**Background**
A maker of rack disk shelves needs a plug-in fan module. Several stand side by side in the rear of each shelf and draw air between the drives. A technician must be able to change one from the hot aisle while the shelf runs. Volume is 60,000 a year.

**Goals**
- Each module carries off 450 W with an air temperature rise of 15 K, against 400 Pa of resistance in the shelf.
- At full speed, no more than a third of the rotors' shaking force reaches the shelf, because vibration disturbs the drives.
- One hand releases and removes it, without tools. Release takes under 20 N, insertion under 80 N. The latched module withstands a 150 N pull.
- The shelf can detect the module, and a failed one can be recognised from the aisle.

**Constraints**
- Bay: 85 mm wide, 85.5 mm high. Across the bottom of its mouth runs a sill 2 mm thick, flush with the bay floor. Its rear face is the stop. Just inside it, on the centreline, is a pocket 30 wide, 15 long and 3 mm deep. Below the mouth, 20 mm is free for fingers.
- Connector: 4.2 mm blind-mate header, 2 x 5, on the bay's centreline, 11.6 mm above its floor. The mating half's panel face stands 112.3 mm inside the stop. Mating takes up to 60 N.
- More than 83 mm inside the stop, the module may use only a space 74 mm wide and 23 mm high on the bay floor. The rest is air path.
- Projection behind the stop: at most 30 mm. Mass: at most 650 g.
- Supply: 12 V, at most 65 W and 4 A per contact. The header also offers a speed signal, speed inputs, a presence input and a lamp feed.
- No opening toward the aisle lets a 6 mm rod reach moving parts.
- Air is -10 to 70 °C. Plastic pieces over 4 g are rated V-0.

**Design reasoning**

**How much air, and how many fans**

Carrying 450 W at a 15 K rise takes 450 / (1.2 x 1005 x 15) = 0.025 m³/s, or 25 l/s. The largest common fan frame that fits an 85 mm bay is 80 mm square. A strong 12 V, 29 W fan of that size gives about 61 l/s free and 500 Pa blocked. On a straight line between those points it has some 300 Pa left at 25 l/s, which is too little. Two in series give about 590 Pa, so I use two.

The second impeller turns the other way and takes out the swirl of the first. The frames stand back to back and make a block 80 x 80 x 70 mm. Both motors sit on struts at the joint, with the impellers facing outward.

**A wall one millimetre thick**

The bay leaves 2.5 mm on each side of the fan. The module needs 0.5 mm to slide, and the fan needs about 1 mm to move on soft mounts. That leaves 1 mm for the wall. A moulded housing with 2 mm walls does not fit; 0.8 mm galvanised steel does. The shell is 84 mm wide and 84.8 mm high. The fan has 1.2 mm free at each side, and 1 mm at the nose, where the walls step in by 0.5 mm to find the bay. Sheet of 1.2 mm throughout would add about 100 g and break the mass limit.

A closed tube would mean threading ten leads blind. I fold the inlet grille, roof and both sides from one blank and make the floor a second one. The leads are then laid into a notch in the grille from the open underside. A flat rear plate closes the shell.

Both faces carry hexagons 5 mm across flats. The inlet webs are 0.8 mm, which leaves 74% of the pattern open. The rear plate is 1.2 mm S355 steel, because it carries the handle. Its webs are 1.2 mm and its pattern is 65% open.

**Reaching the connector without blocking the inlet**

The connector stands 32 mm ahead of the grille. A separate bracket would add a piece and its tolerances, so the floor runs on as a tray 72 mm wide and 19.7 mm high, and its end folds up to hold the receptacle.

The 60 N mating force acts 10.7 mm above the tray's floor. A plain tongue would tip up by about half a millimetre at its front. Two wings therefore run back from the end wall and bear on the grille, 17 mm above the tray's floor. They take 60 x 10.7 / 17.1 = 38 N between them. Hooks on the wings pass through slots in the grille and hold the tray when the connector is pulled apart.

The receptacle wants a 1.6 mm panel, so lands around its two pin holes are embossed 0.8 mm proud. It floats 1.27 mm each way, more than the module's play in the bay.

**Latch and handle for one hand**

A thumbscrew would be slow and would occupy the hand that pulls. I use a leaf of hardened 420 stainless strip, 0.5 mm thick, riveted inside the floor. Two ramped barbs reach 2 mm below the floor, and their square ends stand 2.5 mm ahead of the stop, just inside the 2 mm sill. A pull on the module pushes the barbs forward from below the leaf. This presses the leaf onto the floor, so the pull does not release it.

A finger lifts the leaf's tab toward the handle 15 mm above it. Treated as a cantilever from the rear rivet, the leaf needs 8 to 11 N to reach its stop, the top of a notch in the rear plate. The barbs then lie 0.8 mm inside the floor's face. Bending stress is about 600 MPa, and 760 MPa across the rear rivet's hole, which soft strip would not survive without a set.

The handle is a moulded PC-ABS bow, 20 mm below the fan's axis. A push there acts near the connector, and one hand can pinch handle and tab together.

**Keeping the shaking in the module**

Bolting the fan to the steel would pass everything on. Eight silicone isolators of 30 Shore A hold it instead, four at each end. Each has a neck in the sheet, a 6 mm spacer and a peg in the fan's flange. I estimate 35 N/mm sideways for rubber and foam together. With about 0.3 kg of fan, the resonance is √(35,000 / 0.3) / 2π = 54 Hz. At 9,000 to 10,000 rpm (150 to 167 Hz), 12 to 15% of the force gets through.

Foam strips round the joint between the frames stop most of the air from running back beside the fan.

**Frames and impellers**

All four are moulded in PBT-GF30 V0. Each frame has seven struts, against five blades at the inlet and four at the outlet, so no two blades cross struts at the same moment. One strut is 9.6 mm wide and carries the motor's leads in a groove. Seen along the axis the blades do not overlap, so the impeller moulds open straight. Blade tips clear the bore by 0.7 to 1.0 mm.

**Processes at 60,000 a year**

Cover, base, rear plate and latch come from progressive dies. These ask for webs about as wide as the sheet is thick and for reliefs beside every tab. The latch is formed soft, then hardened. The frames' moulds need two side slides for the room between the flanges. The isolators come from a silicone mould.

Motors, receptacle, terminals, lamp, screws, nuts, rivets and foam are bought. Each motor has its own pair of supply contacts, because one pair would carry 4.8 A. One contact tied to ground reports presence. An amber lamp in the rear plate marks a failed module.

**Order of assembly**

1. Press the impellers onto the motors, screw and balance them, and fit the motors to their frames.
2. Bolt the frames together and stick foam over the top and sides of the joint.
3. Rivet the latch to the base and stick on the floor's foam. Fit handle, rear isolators and lamp to the rear plate.
4. Screw the cover's top tabs to its sides and pull in the front isolators. Bring the fan up from below and push it forward onto their pegs.
5. Screw on the rear plate and lay the leads in the notch.
6. Bring up the base, slide its hooks through the grille, lift it 1.3 mm and screw it.
7. Load the terminals and snap in the receptacle.

**Check against the brief**

*Cooling:* to be tested. The estimate is 590 Pa at 25 l/s before losses in the two grilles, against 400 Pa. In air at 70 °C, 450 W takes 29 l/s and the pair gives only about 450 Pa, so the grilles' losses must be worked out before release.

*Vibration:* to be tested; estimated at 12 to 15% against a third. The price is a resonance near 3,300 rpm, where the fans should not dwell; the buyer has yet to say whether the shelf can avoid it.

*Release:* met by calculation, 8 to 11 N, with one hand and no tool. The tab lies only 2.8 mm above the floor's face, so it depends on the free space below the mouth.

*Insertion:* to be tested. Mating takes 60 N and the latch's ramp about 7 N; sliding friction comes on top.

*150 N pull:* to be tested. The handle sees about 30 MPa. The latch's leaf sees at most 150 N x 3.05 mm on 17 x 0.5 mm, or 650 MPa, about half the yield of hardened 420. If the three lowest plate screws take everything, their tabs see 50 N x 4.4 mm on a section 9.6 x 0.8 mm. That is 215 MPa, close to yield for this soft sheet. The real shares have to be calculated first; if they come near this, the floor needs a second rear tab.

*Presence and fault:* met, by the grounded contact and the lamp.

*Bay, connector and air path:* met. The shell has 1 mm of play in width and 0.7 mm in height. The receptacle sits 11.6 mm above the bay floor, its panel face 112.3 mm inside the stop. The isolator heads end 82 mm inside the stop, and the tray keeps within its space. The floor behind it is 80.8 mm wide, too wide for that space, so its two front shoulders start 82.7 mm inside the stop. Shoulders 1 mm longer would stand 0.7 mm in the air path. The shell has no key of its own against upside-down insertion; only the low tray can refuse it, if the shelf has something in its way. That is a question for the buyer; if not, the shell needs a key.

*Projection:* met, 26.2 mm at the handle.

*Mass:* met on estimate, about 570 g.

*Supply:* met in steady running, 58 W and 2.4 A per contact. The starting current isn't shown; above 4 A per contact or 65 W in all, the motors need a soft start.

*Openings:* met. The hexagons are 5 mm across flats, and the gap above the latch is about 3.5 mm.

*Plastics:* met for V-0, since every plastic piece over 4 g is in a V-0 grade. Running at -10 and 70 °C is to be tested.

design.py (build123d, millimetres) builds the pieces and their assembly, and ends with product, the parts list, where each made piece names the folder of its shop programs. Its other words: bodies: what moves as one, the first standing still; joins: how the copies of a body hold; joints: a tree, each at 0 in the pose drawn; stops: copies that meet at the end of a range; cables: drawn only; order: each copy with the way it comes from, and how far; show: about six seconds of the product at work; stands: false if it is held, hung or bolted down; mounted: what a wall, door or bench holds; set: formed after fitting; part_of: the larger machine; in_place: wound, tied or threaded where it sits; limbs: a latch, tab or flap that bends as part of its piece; yearly: how many are made in a year; spec: the ratings, loads, sizes and flows of such a product; tools: tool points with their payload. Part 1 of 2:

FILE: design.py
"""Hot-swap fan module of a disk shelf: a counter-rotating 80 mm pair on rubber mounts in a steel cassette."""

from math import copysign, cos, radians, sin, sqrt, tan

from build123d import *


# Shell. Its pieces share one origin: the fan's axis on the outer face of the inlet grille, y to the rear.
SHEET, BEND = 0.8, 0.8
ROUND = SHEET + BEND
SIDE, ROOF, FLOOR, DEPTH = 42, 42, 42.8, 80  # outer faces
JOG, JOG_AT, JOG_ANGLE = 0.5, 6, 10  # the nose steps in to find the bay
CORNER, CORNER_DEEP = 39.3, 2.8  # reliefs at the grille's corners
GRILLE_FOOT = 40.5
DECK_FRONT, DECK_REAR = 40.4, 40.9  # half widths of roof and floor, before and behind the first tab
SIDE_CUTBACK = 1.5
TAB, TAB_R, SLOT, SLOT_DEEP = 9.6, 2, 1.2, 2.6  # tabs and their reliefs
ROOF_TAB, FLOOR_TAB, REAR_TAB, REAR_SCREW = 11.5, 12.5, 8.5, 4.8  # lengths of tabs, and how far along the rear ones their screws stand
ROOF_LIP = 3  # folded down along the rear edge, with a tab in its middle
SCREW_Y, SCREW_TOP, SCREW_LOW = (23.5, 53.5), 35.3, 34.7
SIDE_SCREWS = [(SCREW_Y[0], SCREW_TOP), *((y, -SCREW_LOW) for y in SCREW_Y)]
REAR_TAB_X, REAR_TAB_Z = 27.5, 25  # of the floor, of the sides
ROOF_TAB_PLAY = 0.04
THREAD, COLLAR = 3, 1  # M3 collars, drawn and tapped in the tabs
SINK, SINK_DEEP = 5.6, 0.6
HEX, WEB, FIELD = 5, 0.8, 37.4
WING_LAND = 32  # the grille is solid beyond this, behind the tray's wings
NOTCH_X, NOTCH_TOP = (21, 31), 33  # the leads leave here
EDGING, EDGING_LIP = 0.4, 0.8  # on the two edges that they bear on

# Tray at the front of the base
TRAY_HALF, TRAY_LONG, TRAY_TOP = 36, 31.5, 22.6
TRAY_FLOOR = FLOOR - JOG
SHOULDER, LIP_START, LIP_HIGH = 2.7, 6.2, 3
WING_CUT, WING_CUT_TOP, WING_GAP = 8, 29.5, 0.4
HOOK_NECK, HOOK, HOOK_PLAY = 2.5, 1.3, 0.1  # the wings bear on the grille and hook through it
HOOK_Z, HOOK_END = HOOK_NECK - WING_CUT_TOP, SHEET + HOOK_PLAY + HOOK
TRAY_RELIEF = 0.6
TRAY_EDGE, WING_FOOT = TRAY_HALF - ROUND - TRAY_RELIEF, -TRAY_FLOOR + LIP_HIGH + WING_GAP
# Panel cutout of the 10-way 4.2 mm blind-mate receptacle; embossed lands make up its 1.6 panel
PLUG_Z, PIN_SPAN, PIN_HOLE, PANEL = -31.2, 41.8, 7.1, 1.6
CUTOUT, CUTOUT_STEP = (25.4, 13.2), (2.4, 8.7)
PIN_LAND, PIN_LAND_R = (PIN_HOLE + 2 * SHEET, 13.4), 3  # oblong, to lie under both barbs over the whole float

# Latch
LEAF, LEAF_BEND = 0.5, 0.8
LEAF_KNEE, LEAF_TIP, LEAF_STEP, LEAF_R = 87, 100, 2, 1
LEAF_HALF, BARB_HALF = 10, 10.5
BARB_Y, BARB_DEEP = (67.5, 77.5), (0.6, 2.8)  # the ramp, under the leaf
BARB_RELIEF, STEM_HALF = 1.5, 8.5
LEAF_Z = -FLOOR + SHEET
RIVET_Y, RIVET, RIVET_HOLE, RIVET_SINK = (41, 50.5), 3.5, 3.6, 4.5  # tubular
LATCH_NOTCH, LATCH_NOTCH_Y = 24.4, 66.8
LEAF_START, LEAF_ROOT, LATCH_SWING = 36, 60, 9.5  # at the stop the barbs lie 0.8 inside the floor's face
AXIS = -LEAF_Z + BARB_DEEP[1]  # above the barbs' tips, which are z = 0 of the product

# Rear plate
PLATE, PLATE_R, STOP_LIP = 1.2, 2, 2  # thin, so that webs of one thickness leave over 40% of it open
REAR_PITCH, REAR_FIELD = HEX + PLATE, 39
REAR_SCREWS = [(0, ROOF - REAR_SCREW), *((x * (SIDE - REAR_SCREW), z * REAR_TAB_Z) for x in (-1, 1) for z in (1, -1)), (REAR_TAB_X, REAR_SCREW - FLOOR)]
LATCH_STOP = LEAF_Z + LEAF / cos(radians(LATCH_SWING)) + (DEPTH + PLATE - LEAF_ROOT) * tan(radians(LATCH_SWING))
LAMP_X, LAMP_Z, LAMP_HOLE, LAMP_HEAD, LAMP_LONG = 19.5, -39, 4, 5.4, 4.5  # between the latch and the floor's tab
HANDLE_Z = -20  # low, so that it pushes near the receptacle and one hand pinches it and the latch
HANDLE_SPAN, HANDLE_OUT, HANDLE_BAR, HANDLE_HIGH, HANDLE_R = 9 * REAR_PITCH, 25, 7, 9, 10
HANDLE_WALL, HANDLE_FOOT, PILOT, PILOT_DEEP = 2, 11, 2.5, 7.5

# Fan pair: 80 mm frames with holes on 71.5, back to back; z runs outward from the joint
FAN, FAN_LONG, FAN_R, FAN_HOLES, MOUNT_HOLE, BOLT_HOLE = 80, 35, 4, 71.5, 4.4, 3.4
DRAFT, RIB_DRAFT, ROOT_R = 0.7, 2, 0.6
BORE, DUCT, FLANGE, MOUTH, MOUNT_SINK = 76, 79.2, 3, 79.4, 5.6  # the outer flanges clear the nose by 1
FLARE, FLARE_FLATS = 2, 77
DOWEL, DOWEL_LONG, DOWEL_AT, DOWEL_PLAY = 2.5, 2, (27, 36), 0.15
BOLT_LONG, NUT, NUT_HIGH, NUT_RIB, NUT_RIB_SPAN, NUT_RIB_TOP = 8, 5.5, 1.8, 2.4, 64.2, 5
SEAT, SEAT_TOP, SEAT_WALL = 40.6, 7, 2.2
STRUTS, STRUT, LEAD_STRUT, GROOVE, GROOVE_DEEP, GROOVE_END = 7, 2, 9.6, 6, 5.2, 45  # the motor's first resonance on them is about twice its top speed
LEAD_NOTCH, LEAD_NOTCH_X, LEAD_NOTCH_TOP, LEAD_ANGLE, LEAD_PORT, PORT_SIZE = 8, 27.5, 32.6, 53, 13, (8, 4)
MOTOR_PCD, MOTOR_THREAD, MOTOR_HOLE, MOTOR_ANGLES = 24, 2.5, 2.9, (60, 180, 300)
LATCH_ROOM = (23, 7.5)  # in the outlet frame's rim
LAMP_ROOM = 6  # in its outer flange, clear of the lamp under shock and of the floor's rear collar on its way in
FRONT_GAP = 3.5
JOINT_Y = SHEET + FRONT_GAP + FAN_LONG
REAR_GAP = DEPTH - JOINT_Y - FAN_LONG
CUP, CUP_LONG, CUP_TOP, BUSH, BUSH_FLATS, BUSH_PLAY, BUSH_TAPPED = 35, 17, 27.5, 12, 10.5, 0.15, 4.2  # the bush only drives and squares the impeller
HUB_FOOT, HUB_TOP, HUB_WALL, HUB_R, TIP = 9.5, 34.5, 1.7, 1, 74.8
HUB_RIBS, HUB_RIB, HUB_RIB_FOOT, CUP_GRIP, CUP_TIGHT = 12, 1.4, 12, 7, 0.1  # the ribs are pressed onto the magnet cup and centre the impeller
POCKETS, POCKET, POCKET_PCD, POCKET_DEEP, DISH = 16, 4.6, 31.4, 2.5, 23.6  # for balancing putty; the channels between the ribs are the second plane
HUB_HOLE, HUB_VENT, HUB_VENT_PCD, HUB_VENTS, BOSS_CLEAR = 3.2, 2.5, 19.6, 6, 0.4
CROWN = HUB_TOP - POCKET_DEEP
BUSH_TOP = CROWN - HUB_WALL
HUB_DRAFT, SHUT_PAST, SHUT_OFF = 1.2, 2.4, 0.15  # degrees; degrees past a blade's upper edge, and more for each mm below it
BLADE_ROOT, BLADE_END, SWEEP, BLADE_HALF = 19.6, 39, 10, (3.4, 2.4)  # half widths in degrees
INLET_BLADES = dict(count=5, high=23, wrap=58, camber=0.25)
OUTLET_BLADES = dict(count=4, high=18, wrap=-52, camber=-0.25)
MOUNTS = [(x * FAN_HOLES / 2, z * FAN_HOLES / 2) for z in (1, -1) for x in (-1, 1)]
FLANGE_AT_HOLE = FLANGE - FAN_HOLES / 2 * tan(radians(DRAFT))

# Foam strips round the fans' joint keep the air from running back beside them, but for 4% along the leads and the latch
FOAM_WIDE, WALL_FOAM, FLOOR_FOAM, FLOOR_FOAM_LONG = 5, 2, 3, 31  # free sizes; the gaps of 1.2 and 2 squeeze them by 40 and 33%
FLOOR_GAP = FLOOR - SHEET - FAN / 2

# Isolator, 30 Shore A
HEAD, HEAD_HIGH, HEAD_R = 9.2, 2, 0.6
SPACER, PEG_LONG, PEG_NOSE, TAIL = 6, 3.7, 1.2, 3
NECK, PEG = MOUNT_HOLE + 0.4, MOUNT_HOLE + 0.1

# Receptacle: 4.2 mm blind-mate family, 2 x 5, floats 1.27 each way
PITCH, SILO, SILO_LONG, BODY, BODY_LONG = 4.2, 3.7, 8.9, (22.3, 9.6), 6
PLUG_FLANGE, PLUG_FLANGE_THICK, PLUG_BACK = (53, 17.3), 3.8, 0.9
PIN, PIN_ROOT, PIN_LONG, PIN_FLARE, PIN_GRIP = 4.5, 6.4, 10.8, 11, 1.8  # blunt guide pins with spring barbs
CAVITY, THROAT, THROAT_END, TERMINAL, TERMINAL_Z = 3.1, 2.4, 6, 2.3, (-3, 13.9)
WAYS = [((i - 2) * PITCH, row * PITCH / 2) for row in (1, -1) for i in range(5)]
PLUG_Y = -TRAY_LONG + SHEET

# Leads: colour, diameter, source (-1 inlet motor, 1 outlet motor, 0 lamp), place across the groove, way, y and z of the loop in the tray
LOOP_X, SLEEVE, SLEEVE_Y, SLEEVE_Z, PWM_WAY, GROUND_WAY, PRESENCE_WAY = 15, 10, -11.5, -28, 1, 8, 4
LEADS = [
    ("#d2323c", 1.6, -1, 0.3, 3, -4.8, -28.5),  # 12 V, 20 AWG
    ("black", 1.6, -1, 2, GROUND_WAY, -3.3, -29.5),
    ("blue", 1.1, -1, -1.1, 0, -12.5, -32),  # tachometer
    ("#a877d0", 1.1, -1, -2.3, PWM_WAY, SLEEVE_Y, SLEEVE_Z + 0.6),
    ("#a8483c", 1.6, 1, 0.3, 2, -10.8, -34),  # 12 V, 20 AWG
    ("black", 1.6, 1, 2, 7, -5, -32.5),
    ("#b9b4ab", 1.1, 1, -1.1, 5, -12, -36),  # tachometer
    ("#a877d0", 1.1, 1, -2.3, PWM_WAY, SLEEVE_Y, SLEEVE_Z - 0.6),
    ("orange", 1.1, 0, -0.6, 6, -8.5, -29.5),
    ("black", 1.1, 0, 0.6, 9, -6, -36),
]
LEAD_CORNER = {-1: 44.9, 1: 46.6, 0: 48}  # how far from the axis each bundle runs forward

UP, DOWN = ((Align.CENTER, Align.CENTER, end) for end in (Align.MIN, Align.MAX))


def wall(half):
    """The outer face of a wall, from the nose to the rear: (distance from the axis, y)."""
    return [(half - JOG, JOG_AT), (half, JOG_AT + JOG / tan(radians(JOG_ANGLE))), (half, DEPTH)]


def bent(plane, outside, thickness=SHEET, radius=BEND):
    """Section of a bent sheet: its outer face follows the points, and the metal lies on their left."""
    with BuildSketch(plane) as section:
        with BuildLine():
            FilletPolyline(outside, radius=radius + thickness)
            offset(amount=thickness, side=Side.LEFT)
        make_face()
    return section.sketch


def block(x, y, z):
    """A box between two values on each axis."""
    return Solid.make_box(*(abs(b - a) for a, b in (x, y, z)), Plane((min(x), min(y), min(z))))


def collar(place):
    """Draws and taps a collar in the sheet whose outer face is z = 0 of the place."""
    with Locations(place):
        Cylinder((THREAD + SHEET) / 2, SHEET + COLLAR, align=DOWN)
        Cylinder(THREAD / 2, SHEET + COLLAR, align=DOWN, mode=Mode.SUBTRACT)


def tab(length, screw_at):
    """A tab along x, folded toward +z at the edge y = 0 of a wall that lies at -y; and the room cut for it."""
    with BuildPart() as piece:
        extrude(bent(Plane.YZ, [(-SLOT_DEEP - SHEET, 0), (0, 0), (0, length)]), TAB / 2, both=True)
        fillet(piece.edges().filter_by(Axis.Y).group_by(Axis.Z)[-1], TAB_R)
        collar(Location((0, 0, screw_at), (-90, 0, 0)))
    with BuildPart() as room:
        with BuildSketch():
            Rectangle(TAB + SLOT, 2 * SLOT_DEEP)
            with GridLocations(TAB + SLOT, 0, 2, 1):
                SlotOverall(2 * SLOT_DEEP, SLOT, rotation=90)
        extrude(amount=1.5 * SHEET, both=True)
    return piece.part, room.part


def add_tab(tab_and_room, origin, outward, inward):
    """Cuts the reliefs and folds a tab at a point of a wall's outer edge."""
    place = Plane(origin, x_dir=Vector(outward).cross(Vector(inward)), z_dir=inward).location
    piece, room = tab_and_room
    add(place * room, mode=Mode.SUBTRACT)
    add(place * piece)


def honeycomb(field, pitch, first_row, clear_of, by):
    """Hexagons in a field, cut short at its border; slivers and those next to other holes are left out."""
    with BuildSketch() as cell:
        RegularPolygon(HEX / 2, 6, major_radius=False, rotation=30)
    cells = [Pos((i + j % 2 / 2) * pitch, (first_row + j) * pitch * sqrt(3) / 2) * cell.face() for i in range(-7, 7) for j in range(-7, 9)]
    holes = (field - (field - cells)).faces()
    return [hole for hole in holes if hole.area > HEX**2 / 4 and all((hole.center() - Vector(p)).length > by for p in clear_of)]


def land(x, z):
    """Takes a rectangle between two values on each axis out of the sketch."""
    with Locations((sum(x) / 2, sum(z) / 2)):
        Rectangle(abs(x[1] - x[0]), abs(z[1] - z[0]), mode=Mode.SUBTRACT)


def inlet_vents():
    with BuildSketch() as field:
        Rectangle(2 * FIELD, 2 * FIELD)
        for s in (-1, 1):
            land((s * WING_LAND, s * FIELD), (-TRAY_TOP - HEX / 2, -TRAY_TOP))
            land((s * (WING_LAND + HEX / 2), s * FIELD), (-FIELD, -TRAY_TOP))
        land((NOTCH_X[0] - WEB, FIELD), (-FIELD, -NOTCH_TOP + WEB))
    return honeycomb(field.sketch, HEX + WEB, -0.5, MOUNTS, 7)


def outlet_vents():
    with BuildSketch() as field:
        Rectangle(2 * REAR_FIELD, 2 * REAR_FIELD)
        land((-3 * REAR_PITCH, 3 * REAR_PITCH), (-REAR_FIELD, LATCH_STOP + 2 * PLATE))
    feet = [(s * HANDLE_SPAN / 2, HANDLE_Z) for s in (-1, 1)]
    return honeycomb(field.sketch, REAR_PITCH, 0, [*MOUNTS, *REAR_SCREWS, *feet, (LAMP_X, LAMP_Z)], 6.8)


def deck_outline(front):
    """Right half of roof or floor, seen from above, from y = front to the rear."""
    return [(DECK_FRONT, front), (DECK_FRONT, SCREW_Y[0]), (DECK_REAR, SCREW_Y[0]), (DECK_REAR, DEPTH)]


def side_outline():
    """A side wall behind the grille, as (y, z); its rear corners are cut back."""
    top, foot, cut = ROOF - JOG, -FLOOR + JOG, DEPTH - SIDE_CUTBACK
    return [(CORNER_DEEP, foot), (cut, foot), (cut, -REAR_TAB_Z), (DEPTH, -REAR_TAB_Z), (DEPTH, REAR_TAB_Z), (cut, REAR_TAB_Z), (cut, top), (CORNER_DEEP, top)]


def roof_line():
    """The roof's outer face, from the grille to the tip of its rear tab, as (z, y)."""
    return [(CORNER, 0), (ROOF - JOG, 0), *wall(ROOF), (ROOF - REAR_TAB, DEPTH)]


def hook_slot(s):
    """The slot in the grille through which a wing hooks, as (x, z)."""
    x, z = (TRAY_HALF - SHEET - HOOK_PLAY, TRAY_HALF + HOOK_PLAY), (-WING_CUT_TOP - HOOK - HOOK_PLAY, HOOK_Z + HOOK_PLAY)
    return [(s * x[i], z[j]) for i, j in ((0, 0), (1, 0), (1, 1), (0, 1))][::s]


def make_cover():
    """Inlet grille, roof and both sides, folded from one blank."""
    with BuildPart() as side:
        extrude(bent(Plane.XY, [(CORNER, 0), (SIDE - JOG, 0), *wall(SIDE)]), FLOOR, both=True)
        with BuildSketch(Plane.YZ):
            Polygon((0, -GRILLE_FOOT), (CORNER_DEEP, -GRILLE_FOOT), *side_outline(), (CORNER_DEEP, CORNER), (0, CORNER), align=None)
        extrude(amount=SIDE, mode=Mode.INTERSECT)
        for z in (-REAR_TAB_Z, REAR_TAB_Z):
            add_tab(tab(REAR_TAB, REAR_SCREW), (SIDE, DEPTH, z), (0, 1, 0), (-1, 0, 0))
        with Locations(Plane.YZ.offset(SIDE)), Locations(SIDE_SCREWS):
            CounterSinkHole(SINK / 2 - SINK_DEEP, SINK / 2, SHEET, 90)
    with BuildPart() as roof:
        extrude(bent(Plane((0, 0, 0), x_dir=(0, 0, 1), z_dir=(-1, 0, 0)), roof_line()), SIDE, both=True)
        with BuildSketch():
            Polygon((0, 0), (CORNER, 0), (CORNER, CORNER_DEEP), *deck_outline(CORNER_DEEP), (0, DEPTH), align=None)
        extrude(amount=ROOF, mode=Mode.INTERSECT)
        add(block((TAB / 2, SIDE), (DEPTH - ROUND, DEPTH), (0, ROOF - ROOF_LIP)), mode=Mode.SUBTRACT)
        fillet(roof.edges().filter_by(Axis.Y).group_by(Axis.Z)[0].sort_by(Axis.X)[-1], TAB_R)
        add_tab(tab(ROOF_TAB, ROOF - SCREW_TOP), (SIDE - SHEET - ROOF_TAB_PLAY, SCREW_Y[0], ROOF), (1, 0, 0), (0, 0, -1))
    with BuildPart() as cover:
        add([side.part, roof.part])
        mirror(about=Plane.YZ)
        collar(Location((0, DEPTH, ROOF - REAR_SCREW), (-90, 0, 0)))
        with BuildSketch(Plane.XZ):
            with Locations((0, -GRILLE_FOOT)):
                Rectangle(2 * CORNER, GRILLE_FOOT + CORNER, align=(Align.CENTER, Align.MIN))
            with Locations((sum(NOTCH_X) / 2, -GRILLE_FOOT)):
                RectangleRounded(NOTCH_X[1] - NOTCH_X[0], 2 * (GRILLE_FOOT - NOTCH_TOP), SHEET / 2, mode=Mode.SUBTRACT)
            with Locations(MOUNTS):  # 80 mm fan seat
                Circle(MOUNT_HOLE / 2, mode=Mode.SUBTRACT)
            for s in (-1, 1):
                Polygon(hook_slot(s), align=None, mode=Mode.SUBTRACT)
            add(Sketch(inlet_vents()), mode=Mode.SUBTRACT)
        extrude(amount=-SHEET)
    return cover.part


def cutout():
    """Outline of the receptacle's opening about its middle; the wide part is up."""
    (w, h), (step, high) = CUTOUT, CUTOUT_STEP
    right = [(w / 2, -h / 2), (w / 2, h / 2 - high), (w / 2 + step, h / 2 - high), (w / 2 + step, h / 2)]
    return right + [(-x, z) for x, z in reversed(right)]


def wing_end():
    """The rear end of a tray wing, from its foot over the isolator and round the hook to its top, as (y, z)."""
    throat = HOOK_END - HOOK
    return [(-WING_CUT, WING_FOOT), (-WING_CUT, -WING_CUT_TOP), (HOOK_END, -WING_CUT_TOP), (HOOK_END, HOOK_Z + HOOK), (throat, HOOK_Z + HOOK),
            (throat, HOOK_Z), (0, HOOK_Z), (0, -TRAY_TOP)]


def make_base():
    """Floor with the connector tray at its front."""
    with BuildPart() as wing:
        section = bent(Plane.XY.offset(WING_FOOT), [(TRAY_EDGE, -TRAY_LONG), (TRAY_HALF, -TRAY_LONG), (TRAY_HALF, HOOK_END)])
        extrude(section, -TRAY_TOP - WING_FOOT, dir=(0, 0, 1))
        with BuildSketch(Plane.YZ):
            Polygon((-TRAY_LONG, WING_FOOT), *wing_end(), (-TRAY_LONG, -TRAY_TOP), align=None)
        extrude(amount=TRAY_HALF, mode=Mode.INTERSECT)
    with BuildPart() as base:
        extrude(bent(Plane.YZ, [(-TRAY_LONG, -TRAY_TOP), (-TRAY_LONG, -TRAY_FLOOR), *((y, -z) for z, y in wall(FLOOR))]), SIDE)
        with BuildSketch():
            Polygon((0, -TRAY_LONG), (TRAY_EDGE, -TRAY_LONG), (TRAY_EDGE, -SHOULDER), *deck_outline(-SHOULDER), (LATCH_NOTCH / 2, DEPTH),
                    (LATCH_NOTCH / 2, LATCH_NOTCH_Y), (0, LATCH_NOTCH_Y), align=None)
        extrude(amount=-FLOOR, mode=Mode.INTERSECT)
        lip = bent(Plane.XZ.offset(LIP_START), [(TRAY_EDGE, -TRAY_FLOOR), (TRAY_HALF, -TRAY_FLOOR), (TRAY_HALF, -TRAY_FLOOR + LIP_HIGH)])
        extrude(lip, TRAY_LONG - ROUND - TRAY_RELIEF - LIP_START, dir=(0, -1, 0))
        add(wing.part)
        for y in SCREW_Y:
            add_tab(tab(FLOOR_TAB, FLOOR - SCREW_LOW), (SIDE - SHEET, y, -FLOOR), (1, 0, 0), (0, 0, 1))
        rise = PANEL - SHEET
        for face, mode in ((TRAY_LONG, Mode.ADD), (TRAY_LONG - SHEET, Mode.SUBTRACT)):
            with BuildSketch(Plane.XZ.offset(face)), Locations((PIN_SPAN / 2, PLUG_Z)):
                RectangleRounded(PIN_LAND[0] + 2 * rise, PIN_LAND[1] + 2 * rise, PIN_LAND_R + rise)
            extrude(amount=rise, taper=45, mode=mode)
        mirror(about=Plane.YZ)
        with BuildSketch(Plane.XZ.offset(TRAY_LONG)), Locations((0, PLUG_Z)):
            Polygon(cutout(), align=None)
            with GridLocations(PIN_SPAN, 0, 2, 1):
                Circle(PIN_HOLE / 2)
        extrude(amount=PANEL, both=True, mode=Mode.SUBTRACT)
        add_tab(tab(REAR_TAB, REAR_SCREW), (REAR_TAB_X, DEPTH, -FLOOR), (0, 1, 0), (0, 0, 1))
        with Locations([Location((0, y, -FLOOR), (180, 0, 0)) for y in RIVET_Y]):
            CounterSinkHole(RIVET_HOLE / 2, RIVET_SINK / 2, SHEET, 90)
    return base.part


def plate_outline():
    """The rear plate seen from the front; its foot stands below the floor and stops the module in the bay."""
    foot = -FLOOR - STOP_LIP
    right = [(LATCH_NOTCH / 2, LATCH_STOP), (LATCH_NOTCH / 2, foot), (SIDE, foot), (SIDE, ROOF)]
    return right + [(-x, z) for x, z in reversed(right)]

def make_rear_plate():
    with BuildPart() as plate:
        with BuildSketch(Plane.XZ.offset(-DEPTH)) as face:
            Polygon(plate_outline(), align=None)
            fillet(face.vertices().filter_by(lambda v: abs(v.Y - LATCH_STOP) > 1), PLATE_R)
            with Locations(MOUNTS):  # 80 mm fan seat
                Circle(MOUNT_HOLE / 2, mode=Mode.SUBTRACT)
            with Locations((LAMP_X, LAMP_Z)):
                Circle(LAMP_HOLE / 2, mode=Mode.SUBTRACT)
            add(Sketch(outlet_vents()), mode=Mode.SUBTRACT)
        extrude(amount=-PLATE)
        with Locations(Plane.XZ.offset(-DEPTH)), Locations((0, HANDLE_Z)), GridLocations(HANDLE_SPAN, 0, 2, 1):
            CounterSinkHole(SINK / 2 - SINK_DEEP, SINK / 2, PLATE, 90)
        with Locations([Location((x, DEPTH + PLATE, z), (-90, 0, 0)) for x, z in REAR_SCREWS]):
            CounterSinkHole(SINK / 2 - SINK_DEEP, SINK / 2, PLATE, 90)
    return plate.part


def leaf_line():
    """The latch's underside, as (y, z); the finger tab steps up at 45 degrees."""
    return [(LEAF_START, LEAF_Z), (LEAF_KNEE, LEAF_Z), (LEAF_KNEE + LEAF_STEP, LEAF_Z + LEAF_STEP), (LEAF_TIP, LEAF_Z + LEAF_STEP)]


def make_latch():
    """Spring leaf with two ramped barbs and a finger tab."""
    top = LEAF_Z + LEAF
    with BuildPart() as barb:
        section = bent(Plane.XZ.offset(-BARB_Y[0]), [(BARB_HALF, LEAF_Z - BARB_DEEP[1]), (BARB_HALF, top), (0, top)], LEAF, LEAF_BEND)
        extrude(section, BARB_Y[1] - BARB_Y[0], dir=(0, 1, 0))
        with BuildSketch(Plane.YZ):
            Polygon(*((y, LEAF_Z - deep) for y, deep in zip(BARB_Y, BARB_DEEP)), (BARB_Y[1], top), (BARB_Y[0], top), align=None)
        extrude(amount=BARB_HALF, mode=Mode.INTERSECT)
    with BuildPart() as latch:
        extrude(bent(Plane.YZ, leaf_line(), LEAF, LEAF_BEND), LEAF_HALF)
        fillet(latch.faces().sort_by(Axis.Y)[-1].edges().sort_by(Axis.X)[-1], LEAF_R)
        add(block((STEM_HALF, LEAF_HALF), (LEAF_START, BARB_Y[1] + BARB_RELIEF), (LEAF_Z, top)), mode=Mode.SUBTRACT)
        add(barb.part)
        mirror(about=Plane.YZ)
        with Locations([(0, y, top) for y in RIVET_Y]):
            Hole(RIVET_HOLE / 2)
    return latch.part


def make_handle():
    """A D-handle of I-section; its feet stand on y = 0."""
    wide = HANDLE_SPAN + HANDLE_BAR
    with BuildPart() as handle:
        with BuildSketch():
            RectangleRounded(wide, 2 * HANDLE_OUT, HANDLE_R)
            RectangleRounded(wide - 2 * HANDLE_BAR, 2 * (HANDLE_OUT - HANDLE_BAR), HANDLE_R - HANDLE_BAR, mode=Mode.SUBTRACT)
        extrude(amount=HANDLE_HIGH / 2, taper=1)
        split(bisect_by=Plane.XZ, keep=Keep.BOTTOM)
        fillet(handle.edges().group_by(Axis.Z)[-1].filter_by(lambda e: e.center().Y > 1), HANDLE_WALL / 2)
        with BuildSketch(Plane.XY.offset(HANDLE_HIGH / 2)):
            for inset, mode in ((HANDLE_WALL, Mode.ADD), (HANDLE_BAR - HANDLE_WALL, Mode.SUBTRACT)):
                RectangleRounded(wide - 2 * inset, 2 * (HANDLE_OUT - inset), HANDLE_R - inset, mode=mode)
            split(bisect_by=Plane.XZ.offset(-HANDLE_FOOT), keep=Keep.BOTTOM)
        extrude(amount=-(HANDLE_HIGH - HANDLE_WALL) / 2, taper=RIB_DRAFT, mode=Mode.SUBTRACT)
        fillet(handle.edges().group_by(Axis.Z)[1], ROOT_R)
        mirror(about=Plane.XY)
        with Locations(Plane.XZ), GridLocations(HANDLE_SPAN, 0, 2, 1):
            Hole(PILOT / 2, PILOT_DEEP)
    return handle.part


def polar(radius, angle, z):
    return (radius * cos(radians(angle)), radius * sin(radians(angle)), z)


def ray(start, end, wide, angle):
    """Adds a radial bar to the sketch."""
    with PolarLocations((start + end) / 2, 1, angle):
        Rectangle(end - start, wide)


def waist():
    """The room between a frame's flanges, which opens toward both sides; a rib beside each bolt hole keeps a nut from turning."""
    lean = FAN * tan(radians(DRAFT))
    with BuildPart() as room:
        with BuildSketch(Plane.XZ):
            Polygon((0, FLANGE), (FAN, FLANGE - lean), (FAN, FAN_LONG - FLANGE + lean), (0, FAN_LONG - FLANGE), align=None)
            mirror(about=Plane.YZ)
        extrude(amount=FAN, both=True)
        Cylinder(DUCT / 2, 2 * FAN_LONG, mode=Mode.SUBTRACT)
        with BuildSketch(Plane.YZ), GridLocations(NUT_RIB_SPAN, 0, 2, 1):
            Rectangle(NUT_RIB, 2 * NUT_RIB_TOP)
        extrude(amount=FAN * 0.6, both=True, taper=DRAFT, mode=Mode.SUBTRACT)
    return room.part


def seat_recess(down):
    """The hollow under the motor seat and the groove in which the leads leave it."""
    with BuildPart() as recess:
        with BuildSketch():
            Circle(SEAT / 2 - SEAT_WALL)
        extrude(amount=SEAT_TOP - SEAT_WALL, taper=RIB_DRAFT)
        fillet(recess.edges().sort_by(Axis.Z)[-1], ROOT_R)
        with BuildSketch():
            ray(LEAD_PORT, GROOVE_END, GROOVE, down * LEAD_ANGLE)
        extrude(amount=GROOVE_DEEP, taper=RIB_DRAFT)
    return recess.part


def motor_screws(down):
    return [Pos(polar(MOTOR_PCD / 2, down * LEAD_ANGLE + angle, 0)) for angle in MOTOR_ANGLES]


def make_frame(down):
    """A fan frame; down is the way along y that points to the module's floor."""
    lip = BORE / 2 + (FAN_LONG - FLARE) * tan(radians(DRAFT))
    with BuildPart() as flare, Locations((0, 0, FAN_LONG)):  # the bore's mouth opens into the corners
        Cone(lip - FLARE, lip + FLARE, 2 * FLARE, align=DOWN)
        Box(FLARE_FLATS, FLARE_FLATS, 2 * FLARE, align=DOWN, mode=Mode.INTERSECT)
    with BuildPart() as frame:
        with BuildSketch():
            RectangleRounded(FAN, FAN, FAN_R)
        extrude(amount=FAN_LONG / 2)
        with BuildSketch(Plane.XY.offset(FAN_LONG)):
            RectangleRounded(MOUTH, MOUTH, FAN_R)
        extrude(amount=-FAN_LONG / 2)
        with BuildSketch(), Locations((LEAD_NOTCH_X, down * FAN / 2)):
            RectangleRounded(LEAD_NOTCH, FAN - 2 * LEAD_NOTCH_TOP, 1)
        extrude(amount=FAN_LONG if down < 0 else FAN_LONG / 2, mode=Mode.SUBTRACT)
        add(waist(), mode=Mode.SUBTRACT)
        Cone(BORE / 2, BORE / 2 + FAN_LONG * tan(radians(DRAFT)), FAN_LONG, align=UP, mode=Mode.SUBTRACT)
        add(flare.part, mode=Mode.SUBTRACT)
        with Locations([(x, y, FAN_LONG) for x, y in MOUNTS]):
            CounterSinkHole(MOUNT_HOLE / 2, MOUNT_SINK / 2, FLANGE, 90)
        with Locations(MOUNTS):
            Cylinder(BOLT_HOLE / 2, 2 * FLANGE, mode=Mode.SUBTRACT)
        with Locations((down * DOWEL_AT[0], -DOWEL_AT[1])):  # each frame's dowel stands in the other's hole
            Cylinder(DOWEL / 2, DOWEL_LONG, align=DOWN)
        with Locations((-down * DOWEL_AT[0], DOWEL_AT[1])):
            Cylinder((DOWEL + DOWEL_PLAY) / 2, 2 * FLANGE, mode=Mode.SUBTRACT)
        with BuildSketch():
            Circle(SEAT / 2)
        extrude(amount=SEAT_TOP, taper=RIB_DRAFT)
        for n in range(STRUTS):
            with BuildSketch():
                ray((SEAT - SEAT_WALL) / 2 - 1, (BORE + DUCT) / 4 - 0.2, STRUT if n else LEAD_STRUT, down * LEAD_ANGLE + 360 * n / STRUTS)
            extrude(amount=SEAT_TOP, taper=RIB_DRAFT)
        add(seat_recess(down), mode=Mode.SUBTRACT)
        with BuildSketch(Plane.XY.offset(SEAT_TOP)):
            with Locations(motor_screws(down)):
                Circle(MOTOR_HOLE / 2)
            with PolarLocations(LEAD_PORT, 1, down * LEAD_ANGLE):
                SlotOverall(*PORT_SIZE, rotation=90)
        extrude(amount=-SEAT_WALL, mode=Mode.SUBTRACT)
        if down > 0:
            with BuildSketch(Plane.XY.offset(FAN_LONG)), Locations((0, FAN / 2)):
                Rectangle(LATCH_ROOM[0], FAN / 4)
            extrude(amount=-LATCH_ROOM[1], taper=RIB_DRAFT, mode=Mode.SUBTRACT)
            with BuildSketch(Plane.XY.offset(FAN_LONG)), Locations(((LAMP_X + REAR_TAB_X) / 2, -LAMP_Z)):
                SlotCenterToCenter(REAR_TAB_X - LAMP_X, LAMP_ROOM)
            extrude(amount=-FLANGE, mode=Mode.SUBTRACT)
    return frame.part


def make_inlet_frame():
    return make_frame(-1)


def make_outlet_frame():
    return make_frame(1)


def blade_levels(high, wrap, camber, **_):
    """(z, angle at the root, share of the full thickness) up a blade."""
    return [(HUB_FOOT + f * high, wrap * (f + camber * f * (f - 1)), 1 - 1.8 * (f - 0.5) ** 2) for f in (0, 0.25, 0.5, 0.75, 1)]


def under_blade(blades, past):
    """The room under one blade: from its middle surface to a leaning face so many degrees past its upper edge."""
    levels = blade_levels(**blades)
    with BuildPart() as room:
        for z, angle, _ in levels:
            shut = blades["wrap"] + copysign(past + (levels[-1][0] - z) * SHUT_OFF, blades["wrap"])
            roots, ends = ([Vector(polar(r, a + turn, 0)) for a in (angle, shut)] for r, turn in ((BLADE_ROOT, 0), (BLADE_END, SWEEP)))
            far = [root + (end - root) * 1.5 for root, end in zip(roots, ends)]
            with BuildSketch(Plane.XY.offset(z)):
                Polygon(roots[0], far[0], (far[0] + far[1]).normalized() * far[0].length * 1.1, far[1], roots[1], align=None)
        loft()
    return room.part


def bush(play=0):
    """Section of the rotor's bush; its two flats drive the impeller."""
    with BuildSketch() as section:
        Circle((BUSH + play) / 2)
        Rectangle(BUSH_FLATS + play, 2 * BUSH, mode=Mode.INTERSECT)
    return section.sketch


def hub_room():
    """The inside of an impeller's hub, with the ribs that grip the magnet cup, the boss that the bush drives and the vents that cool the motor."""
    grip, inside = (CUP - CUP_TIGHT) / 2, SEAT / 2 - HUB_WALL
    with BuildPart() as ribs:
        with BuildSketch(Plane.XY.offset(BUSH_TOP)), PolarLocations(inside - 0.5, HUB_RIBS):
            Rectangle(2 * HUB_WALL, HUB_RIB)
        extrude(amount=HUB_RIB_FOOT - BUSH_TOP, taper=DRAFT)
        with BuildSketch(Plane.XZ):
            Polygon((0, HUB_RIB_FOOT), (inside - 0.5, HUB_RIB_FOOT), (grip, CUP_TOP - CUP_GRIP), (grip, CUP_TOP + BOSS_CLEAR), (grip - 0.2, BUSH_TOP), (0, BUSH_TOP), align=None)
        revolve(axis=Axis.Z, mode=Mode.SUBTRACT)
    with BuildPart() as room:
        with BuildSketch(Plane.XY.offset(HUB_FOOT)):
            Circle(inside)
        extrude(amount=BUSH_TOP - HUB_FOOT, taper=HUB_DRAFT)
        fillet(room.edges().sort_by(Axis.Z)[-1], ROOT_R)
        with BuildSketch(Plane.XY.offset(CUP_TOP + BOSS_CLEAR)):
            Circle(BUSH / 2 + HUB_WALL)
        extrude(amount=HUB_TOP - CUP_TOP, taper=-HUB_DRAFT, mode=Mode.SUBTRACT)
        fillet(room.edges().group_by(Axis.Z)[-1].sort_by(SortBy.RADIUS)[0], ROOT_R)
        add(ribs.part, mode=Mode.SUBTRACT)
        extrude(Pos(0, 0, CUP_TOP) * bush(BUSH_PLAY), BUSH_TOP - CUP_TOP)
        with Locations((0, 0, BUSH_TOP)), PolarLocations(HUB_VENT_PCD / 2, HUB_VENTS):
            Cylinder(HUB_VENT / 2, HUB_WALL, align=UP)
    return room.part


def make_impeller(blades):
    """Seen along the axis the blades do not overlap, so that the mould opens straight."""
    with BuildPart() as blade:
        for z, angle, share in blade_levels(**blades):
            root, end = (half * share for half in BLADE_HALF)
            with BuildSketch(Plane.XY.offset(z)):
                corners = [(BLADE_ROOT, -root), (BLADE_END, SWEEP - end), (BLADE_END, SWEEP + end), (BLADE_ROOT, root)]
                Polygon([polar(r, angle + turn, 0)[:2] for r, turn in corners], align=None)
        loft()
        Cylinder(TIP / 2, 2 * FAN_LONG, mode=Mode.INTERSECT)
    with BuildPart() as pad:  # under a blade the hub is drafted the other way
        with BuildSketch(Plane.XY.offset(HUB_FOOT)):
            Circle(SEAT / 2 + 0.1)
        extrude(amount=blades["high"] - 0.3, taper=-HUB_DRAFT)
        add(under_blade(blades, SHUT_PAST + 0.2), mode=Mode.INTERSECT)
    with BuildPart() as impeller:
        with BuildSketch(Plane.XY.offset(HUB_FOOT)):
            Circle(SEAT / 2)
        extrude(amount=HUB_TOP - HUB_FOOT, taper=HUB_DRAFT)
        fillet(impeller.edges().sort_by(Axis.Z)[-1], HUB_R)
        with BuildSketch(Plane.XY.offset(HUB_TOP)):
            Circle(DISH / 2)
            with PolarLocations(POCKET_PCD / 2, POCKETS):
                Circle(POCKET / 2)
        extrude(amount=-POCKET_DEEP, taper=RIB_DRAFT, mode=Mode.SUBTRACT)
        with PolarLocations(0, blades["count"]):
            add([blade.part, pad.part])
        add(hub_room(), mode=Mode.SUBTRACT)
        with Locations((0, 0, CROWN)):
            Hole(HUB_HOLE / 2)
    return impeller.part


def make_inlet_impeller():
    return make_impeller(INLET_BLADES)


def make_outlet_impeller():
    return make_impeller(OUTLET_BLADES)


def make_isolator(sheet, gap):
    """Head on z = 0 and above; below it the neck in the sheet, the spacer and the peg in the fan's flange.
    The spacer's cone leads it through the sheet, and is drawn 0.2 into the countersink that it presses on."""
    neck, fan = NECK / 2, -sheet - gap
    tip = fan - PEG_LONG  # a tail pulls it into the sheet and is then cut off; drawn as cut
    with BuildPart() as isolator:
        with BuildSketch(Plane.XZ) as half:
            Polygon((0, HEAD_HIGH), (0, tip), (TAIL / 2, tip), (PEG / 2, tip + PEG_NOSE), (PEG / 2, fan - (SPACER - PEG) / 2),
                    (SPACER / 2, fan), (SPACER / 2, -sheet), (neck, -sheet), (neck, 0), (HEAD / 2, 0), (HEAD / 2, HEAD_HIGH), align=None)
            fillet(half.vertices().group_by(Axis.Y)[-1].sort_by(Axis.X)[-1], HEAD_R)
        revolve(axis=Axis.Z)
    return isolator.part


def make_front_isolator():
    return make_isolator(SHEET, FRONT_GAP)


def make_rear_isolator():
    return make_isolator(PLATE, REAR_GAP)


# Bought parts
def make_stator():
    """Driver board, wound core and bearing tube of an outer-rotor motor."""
    with BuildPart() as stator:
        with Locations((0, 0, SEAT_TOP)):
            Cylinder(CUP / 2, 3, align=UP)
            Cylinder(CUP / 2 - 3.5, CUP_TOP - SEAT_TOP - 2, align=UP)
            with Locations(motor_screws(0)):
                Cylinder(MOTOR_THREAD / 2, 6, align=UP, mode=Mode.SUBTRACT)
        Hole(2.02)  # open at the foot, where an anvil backs the shaft while the impeller is pressed on
    return stator.part


def make_rotor():
    """Magnet cup, shaft and tapped bush."""
    with BuildPart() as rotor:
        with Locations((0, 0, CUP_TOP)):
            Cylinder(CUP / 2, CUP_LONG, align=DOWN)
            with Locations((0, 0, -1.5)):
                Cylinder(CUP / 2 - 3, CUP_LONG, align=DOWN, mode=Mode.SUBTRACT)
            Cylinder(2, CUP_LONG, align=DOWN)
        extrude(Pos(0, 0, CUP_TOP) * bush(), BUSH_TOP - CUP_TOP)
        with Locations((0, 0, BUSH_TOP)):
            Cylinder(THREAD / 2, BUSH_TAPPED, align=DOWN, mode=Mode.SUBTRACT)
    return rotor.part


def make_receptacle():
    """The face of its flange is z = 0, and it mates toward +z."""
    (wide, high), front = PLUG_FLANGE, BODY_LONG + SILO_LONG
    with BuildPart() as pin:
        with Locations((0, 0, PIN_GRIP)):
            Cone(PIN_ROOT / 2, PIN / 2, PIN_LONG - PIN_GRIP, align=UP)
        split(bisect_by=Plane.XZ.offset(PIN / 2), keep=Keep.BOTTOM)
        split(bisect_by=Plane.XZ.offset(-PIN / 2))
        Cylinder(PIN / 2, PIN_LONG, align=UP)
        with BuildSketch(Plane.YZ):  # spring barbs
            Polygon((PIN_FLARE / 2 - 1.2, PIN_GRIP), (PIN_FLARE / 2, PIN_GRIP), (PIN / 2 - 0.5, PIN_LONG - 0.5), (PIN / 2 - 1.4, PIN_LONG - 1.5), align=None)
            mirror(about=Plane.YZ)
        extrude(amount=1.2, both=True)
    with BuildPart() as housing:
        with BuildSketch():
            RectangleRounded(wide, high, 3.5)
            with GridLocations(0, high, 1, 2):
                RectangleRounded(4.4 * PITCH, 4.4, 1, mode=Mode.SUBTRACT)
            with Locations([(i * PITCH, high / 2 - 2.2) for i in (-1, 0, 1)]):
                RegularPolygon(1.6, 4)  # teeth that mark the first row
        extrude(amount=-PLUG_FLANGE_THICK)
        with BuildSketch(Plane.XY.offset(-PLUG_FLANGE_THICK - PLUG_BACK)):
            RectangleRounded(*BODY, 0.4)
        extrude(amount=PLUG_BACK + PLUG_FLANGE_THICK + BODY_LONG)
        with BuildSketch(Plane.XZ.offset(-BODY[1] / 2)):  # keys in the wide part of the cutout
            Polygon((0, 0), (BODY[0] / 2 + 2.35, 0), (BODY[0] / 2 + 2.35, BODY_LONG / 2), (BODY[0] / 2, BODY_LONG - 0.6), (0, BODY_LONG - 0.6), align=None)
            mirror(about=Plane.YZ)
        extrude(amount=BODY[1] / 2 + 0.3)
        with BuildSketch(Plane.XY.offset(BODY_LONG)):
            for way, (x, y) in enumerate(WAYS):
                with BuildSketch(mode=Mode.PRIVATE) as silo:
                    Rectangle(SILO, SILO)
                    if way in (2, 3, 5, 6, 9):  # keyed silos
                        chamfer(silo.vertices().group_by(Axis.Y)[-1], 0.6)
                add(Pos(x, y) * silo.sketch)
        extrude(amount=SILO_LONG)
        with Locations([(x, y, front) for x, y in WAYS]):
            Box(THROAT, THROAT, 2 * front + 10, mode=Mode.SUBTRACT)
            with Locations((0, 0, -1)):
                Box(CAVITY, THROAT, front - 1 - THROAT_END, align=DOWN, mode=Mode.SUBTRACT)
        with GridLocations(PIN_SPAN, 0, 2, 1):
            add(pin.part)
    return housing.part


def make_terminal():
    """Female crimp terminal with two lances."""
    with BuildPart() as terminal:
        with Locations((0, 0, TERMINAL_Z[1])):
            Box(TERMINAL, TERMINAL, TERMINAL_Z[1] - TERMINAL_Z[0], align=DOWN)
        with BuildSketch(Plane.XZ), Locations((0, THROAT_END)):
            Trapezoid(CAVITY - 0.05, 3, 82, align=(Align.CENTER, Align.MIN))
        extrude(amount=0.5, both=True)
        with Locations((0, 0, TERMINAL_Z[1])):
            Box(1.6, 1.6, 7, align=DOWN, mode=Mode.SUBTRACT)
    return terminal.part


def cross_recess(top, wide, deep):
    with BuildPart() as recess:
        with BuildSketch(Plane.XY.offset(top)):
            Rectangle(wide, 0.7)
            Rectangle(0.7, wide)
        extrude(amount=-deep)
        with Locations((0, 0, top)):
            Cone(0.4, wide / 2 + 0.1, deep, align=DOWN, mode=Mode.INTERSECT)
    return recess.part


def make_flat_screw(length):
    """Countersunk cross screw with an undercut head; its top is z = 0."""
    with BuildPart() as screw:
        with Locations((0, 0, -0.1)):
            Cone(SINK / 2 - SINK_DEEP, SINK / 2 - 0.1, SINK_DEEP - 0.1, align=DOWN)
            Cylinder(THREAD / 2, length - 0.1, align=DOWN)
        add(cross_recess(-0.1, 2.9, 1.4), mode=Mode.SUBTRACT)
    return screw.part


def make_pan_screw(thread, length, head, high):
    with BuildPart() as screw:
        Cylinder(head / 2, high, align=UP)
        fillet(screw.edges().sort_by(Axis.Z)[-1], high / 2)
        Cylinder(thread / 2, length, align=DOWN)
        add(cross_recess(high, thread, high * 0.7), mode=Mode.SUBTRACT)
    return screw.part


def make_cap_screw():
    """ISO 4762 M3x8; its key reaches it through the isolator's hole in the outer flange."""
    with BuildPart() as screw:
        Cylinder(NUT / 2, THREAD, align=UP)
        Cylinder(THREAD / 2, BOLT_LONG, align=DOWN)
        with BuildSketch(Plane.XY.offset(THREAD)):
            RegularPolygon(1.25, 6, major_radius=False)
        extrude(amount=-1.5, mode=Mode.SUBTRACT)
    return screw.part


def make_nut():
    """Square nut DIN 562 M3; its corners catch on the frame's rib."""
    with BuildPart() as nut:
        Box(NUT, NUT, NUT_HIGH, align=UP)
        Hole(THREAD / 2)
    return nut.part


def make_rivet():
    """Countersunk tubular rivet, as set."""
    grip, sunk = SHEET + LEAF, (RIVET_SINK - RIVET) / 2
    with BuildPart() as rivet:
        with BuildSketch(Plane.XZ):
            Polygon((1.4, 0), (RIVET_SINK / 2, 0), (RIVET / 2, sunk), (RIVET / 2, grip), (2.6, grip), (2.6, grip + 0.35), (1.4, grip + 0.35), align=None)
        revolve(axis=Axis.Z)
    return rivet.part


def make_lamp():
    """Snap-in panel LED; the panel's face is z = 0."""
    with BuildPart() as lamp:
        Cylinder(LAMP_HEAD / 2, 2, align=UP)
        fillet(lamp.edges().sort_by(Axis.Z)[-1], 1)
        Cylinder(LAMP_HOLE / 2 - 0.05, LAMP_LONG, align=DOWN)
        with Locations((0, 0, -PLATE - 0.1)):
            Cone(LAMP_HOLE / 2 - 0.05, LAMP_HOLE / 2 + 0.35, 2, align=DOWN)
    return lamp.part


def make_edging():
    """Grommet strip on the top and the inner side of the leads' notch."""
    def corner(inset):
        return block((NOTCH_X[0] + inset, NOTCH_X[1] - EDGING), (-1, 2), (-GRILLE_FOOT, -NOTCH_TOP - inset))

    with BuildPart() as edging:
        add(block((NOTCH_X[0] - EDGING_LIP, NOTCH_X[1] - EDGING), (-EDGING, SHEET + EDGING), (-GRILLE_FOOT + EDGING, -NOTCH_TOP + EDGING_LIP)))
        add(block((0, FIELD), (0, SHEET), (-FLOOR, 0)) - corner(0), mode=Mode.SUBTRACT)
        add(corner(EDGING), mode=Mode.SUBTRACT)
    return edging.part

def make_wall_foam():
    """Stuck over the top of the fans and down both sides; it presses into the cover."""
    inner = FAN - 0.2
    with BuildPart() as strip:
        with BuildSketch(Plane.XZ):
            RectangleRounded(inner + 2 * WALL_FOAM, inner + 2 * WALL_FOAM, FAN_R + WALL_FOAM)
            RectangleRounded(inner, inner, FAN_R, mode=Mode.SUBTRACT)
            land((-SIDE, SIDE), (-FLOOR, -FAN / 2 + FAN_R / 2))
        extrude(amount=FOAM_WIDE / 2, both=True)
    return strip.part


def make_floor_foam():
    """Stuck across the floor, on either side of the latch."""
    with BuildPart() as strip:
        Box(FLOOR_FOAM_LONG, FOAM_WIDE, FLOOR_FOAM)
    return strip.part


def make_sleeve():
    """Heat-shrink sleeve on the two speed-control leads."""
    with BuildPart() as sleeve:
        Cylinder(1.5, SLEEVE)
        Hole(1.2)
    return sleeve.part


# Places in the product
SHELL = Pos(0, 0, AXIS)
TO_FRONT, TO_REAR = Rot(90, 0, 0), Rot(-90, 0, 0)
INLET, OUTLET = (SHELL * Pos(0, JOINT_Y, 0) * way for way in (TO_FRONT, TO_REAR))
STAGES = [(INLET, -1), (OUTLET, 1)]
PLUG = SHELL * Pos(0, PLUG_Y, PLUG_Z) * TO_FRONT

if __name__ == "__main__":
    stator, rotor, terminal, rivet, nut, floor_foam = make_stator(), make_rotor(), make_terminal(), make_rivet(), make_nut(), make_floor_foam()
    front_isolator, rear_isolator = make_front_isolator(), make_rear_isolator()
    shell_screw, handle_screw = make_flat_screw(4), make_flat_screw(8)
    motor_screw, hub_screw, frame_screw = make_pan_screw(MOTOR_THREAD, 6, 5, 2.1), make_pan_screw(THREAD, 5, 5.6, 2.4), make_cap_screw()
    assembly = Compound(children=[
        SHELL * make_cover(),  # Cover-1
        SHELL * make_base(),  # Base-1
        SHELL * make_rear_plate(),  # Rear plate-1
        SHELL * make_latch(),  # Latch-1
        SHELL * Pos(0, DEPTH + PLATE, HANDLE_Z) * make_handle(),  # Handle-1
        INLET * make_inlet_frame(),  # Inlet frame-1
        OUTLET * make_outlet_frame(),  # Outlet frame-1
        INLET * make_inlet_impeller(),  # Inlet impeller-1
        OUTLET * make_outlet_impeller(),  # Outlet impeller-1
        *[stage * Rot(0, 0, down * LEAD_ANGLE) * stator for stage, down in STAGES],  # Fan motor stator
        *[stage * rotor for stage, _ in STAGES],  # Fan motor rotor
        *[stage * at * Pos(0, 0, SEAT_TOP - SEAT_WALL) * Rot(180, 0, 0) * motor_screw for stage, down in STAGES for at in motor_screws(down)],  # Motor screw
        *[stage * Pos(0, 0, CROWN) * hub_screw for stage, _ in STAGES],  # Hub screw
        *[OUTLET * Pos(x, y, FLANGE_AT_HOLE) * frame_screw for x, y in MOUNTS],  # Frame screw
        *[INLET * Pos(x, -y, FLANGE_AT_HOLE) * nut for x, y in MOUNTS],  # Frame nut
        *[SHELL * Pos(x, 0, z) * TO_FRONT * front_isolator for x, z in MOUNTS],  # Front isolator
        *[SHELL * Pos(x, DEPTH + PLATE, z) * TO_REAR * rear_isolator for x, z in MOUNTS],  # Rear isolator
        *[SHELL * Pos(s * SIDE, y, z) * Rot(0, s * 90, 0) * shell_screw for s in (-1, 1) for y, z in SIDE_SCREWS],  # Shell screw
        *[SHELL * Pos(x, DEPTH + PLATE, z) * TO_REAR * shell_screw for x, z in REAR_SCREWS],  # Plate screw
        *[SHELL * Pos(s * HANDLE_SPAN / 2, DEPTH, HANDLE_Z) * TO_FRONT * handle_screw for s in (-1, 1)],  # Handle screw
        *[SHELL * Pos(0, y, -FLOOR) * rivet for y in RIVET_Y],  # Latch rivet
        PLUG * make_receptacle(),  # Receptacle-1
        *[PLUG * Pos(x, y) * terminal for x, y in WAYS],  # Terminal
        SHELL * Pos(LAMP_X, DEPTH + PLATE, LAMP_Z) * TO_REAR * make_lamp(),  # Fault lamp-1
        SHELL * Pos(0, JOINT_Y, 0) * make_wall_foam(),  # Wall foam-1
        *[SHELL * Pos(s * (FAN - FLOOR_FOAM_LONG) / 2, JOINT_Y, -(FAN + FLOOR_GAP) / 2) * floor_foam for s in (-1, 1)],  # Floor foam
        SHELL * make_edging(),  # Edge grommet-1
        SHELL * Pos(LOOP_X, SLEEVE_Y, SLEEVE_Z) * Rot(0, 90, 0) * make_sleeve(),  # Lead sleeve-1
    ])


def copies(name, *numbers):
    return [f"{name}-{n}" for n in numbers]


def made(name, material, finish, **more):
    return {name: {"folder": name.lower().replace(" ", "_"), "material": material, "finish": finish, **more}}


def screw(name, d, pitch, start, end, finish="zinc steel"):
    return {"bought": name, "finish": finish, "material": "steel", "threads": [{"male": True, "d": d, "pitch": pitch, "from": [0, 0, -start], "to": [0, 0, -end]}]}


def fan_stage(name, n, out):
    """Steps that build one fan; out is the way that its impeller faces."""
    return {"group": name.lower(), "steps": [
        {"group": f"{name.lower()} motor", "steps": [
            {"put": [f"Fan motor stator-{n}", f"Fan motor rotor-{n}"]},
            {"put": [f"{name} impeller-1"], "from": [0, out, 0], "travel": 40},
            {"put": [f"Hub screw-{n}"], "from": [0, out, 0], "travel": 12}]},  # then balanced in two planes to G6.3; the putty differs on each rotor and is left out
        {"put": [f"{name} frame-1"]},
        {"put": [f"@{name.lower()} motor"], "from": [0, out, 0], "travel": 40},
        {"put": copies("Motor screw", 3 * n - 2, 3 * n - 1, 3 * n), "from": [0, -out, 0], "travel": 12}]}


def way_end(way):
    return ["shell", [WAYS[way][0], PLUG_Y - TERMINAL_Z[0], AXIS + PLUG_Z + WAYS[way][1]], [0, -1, 0]]


def lead(colour, d, motor, across, way, loop_y, loop_z):
    """From a motor down its strut, or from the lamp, along the fan's lower corner, and in a slack loop to a terminal."""
    c, s = cos(radians(LEAD_ANGLE)), sin(radians(LEAD_ANGLE))
    outward, forward, left = [c, 0, -s], [0, -1, 0], [-1, 0, 0]

    def at(radius, y, direction):
        return ["shell", [radius * c + across * s, y, AXIS - radius * s + across * c], direction]

    corner, groove_y = LEAD_CORNER[motor], JOINT_Y + motor * (GROOVE_DEEP - 1.5)
    if motor:
        start = [at(LEAD_PORT, JOINT_Y + motor * SEAT_TOP, [0, -motor, 0]), at(LEAD_PORT + 4, groove_y, outward), at(corner - 2, groove_y, outward)]
    else:
        start = [*(["shell", [LAMP_X + across, y, AXIS + LAMP_Z], forward] for y in (DEPTH + PLATE - LAMP_LONG, JOINT_Y + FAN_LONG - FLANGE)), at(corner, JOINT_Y + 10, forward)]
    loop = [["shell", [LOOP_X + x, loop_y, AXIS + loop_z], left] for x in ((SLEEVE / 2, -SLEEVE / 2) if way == PWM_WAY else (0,))]
    bow = ["shell", [WAYS[way][0] / 2 + 2, loop_y / 2 - 13, AXIS + (loop_z + PLUG_Z + WAYS[way][1]) / 2], [WAYS[way][0] / 12 - 0.3, -1, 0]]
    return {"d": d, "finish": f"{colour} plastic", "through": [*start, at(corner, JOINT_Y - 10, forward), at(corner, -1.2, forward), *loop, bow, way_end(way)]}


presence = [[*way_end(PRESENCE_WAY)[:2], [0, 1, 0]], ["shell", [1.5 * PITCH, -19, AXIS + PLUG_Z], [-1, 0, -1]], way_end(GROUND_WAY)]  # tells the shelf that the module is in
FOUR = (1, 2, 3, 4)
STEEL, LEAF_STEEL, PBT, BLUE = "galvanised steel DX51D", "stainless steel 420", "PBT-GF30 V0", "#4c9ee0 rubber"
PLATE_STEEL = "structural steel S355"
SHELL_SCREW = screw("countersunk cross screw M3x4 with locking patch, undercut head", THREAD, 0.5, SINK_DEEP, 4)
MOTOR = "fan motor for an 80 mm frame, outer rotor with driver and ball bearings, 12 V 29 W 130 CFM 500 Pa"  # flow and pressure are those with its impeller
product = {
    "name": "Hot-swap fan module for a disk shelf",
    "yearly": 60000,
    "pieces": {
        **made("Cover", STEEL, "zinc steel"),
        **made("Base", STEEL, "zinc steel"),
        **made("Rear plate", PLATE_STEEL, "zinc steel"),
        **made("Latch", LEAF_STEEL, "stainless steel", flexible=True),
        **made("Handle", "PC-ABS V0", "black plastic"),
        **made("Inlet frame", PBT, "black plastic"),
        **made("Outlet frame", PBT, "black plastic"),
        **made("Inlet impeller", PBT, "black plastic"),
        **made("Outlet impeller", PBT, "black plastic"),
        **made("Front isolator", "silicone", BLUE),
        **made("Rear isolator", "silicone", BLUE),
        "Fan motor stator": {"bought": MOTOR, "finish": "copper", "material": "steel", "grams": 55, "threads": [
            {"male": False, "d": MOTOR_THREAD, "pitch": 0.45, "from": polar(MOTOR_PCD / 2, a, SEAT_TOP), "to": polar(MOTOR_PCD / 2, a, SEAT_TOP + 6)} for a in MOTOR_ANGLES]},
        "Fan motor rotor": {"bought": MOTOR, "finish": "blackened steel", "material": "steel", "grams": 40, "threads": [
            {"male": False, "d": THREAD, "pitch": 0.5, "from": [0, 0, BUSH_TOP], "to": [0, 0, BUSH_TOP - BUSH_TAPPED]}]},
        "Motor screw": screw("pan head cross screw M2.5x6 with locking patch", MOTOR_THREAD, 0.45, 0, 6),
        "Hub screw": screw("pan head cross screw M3x5 with locking patch", THREAD, 0.5, 0, 5, "blackened steel"),
        "Frame screw": screw("socket head cap screw M3x8 with locking patch", THREAD, 0.5, 0, BOLT_LONG, "blackened steel"),
        "Frame nut": {"bought": "square nut DIN 562 M3", "finish": "zinc steel", "material": "steel", "threads": [
            {"male": False, "d": THREAD, "pitch": 0.5, "from": [0, 0, 0], "to": [0, 0, NUT_HIGH]}]},
        "Shell screw": SHELL_SCREW,
        "Plate screw": SHELL_SCREW,
        "Handle screw": screw("countersunk thread-forming screw 3x8 for plastics, undercut head", THREAD, -1.1, SINK_DEEP, 8),
        "Latch rivet": {"bought": "countersunk tubular rivet 3.5 x 2.5", "finish": "zinc steel", "material": "steel", "set": True},
        "Receptacle": {"bought": "blind-mate receptacle housing, 10-way, 4.2 pitch, snap-in, float 1.27, 9 A a contact", "finish": "#f1eee4 plastic", "material": "PA6 V0", "grams": 5},
        "Terminal": {"bought": "female crimp terminal for 4.2 pitch housings, 9 A, tinned", "finish": "tin", "material": "brass", "grams": 0.15},
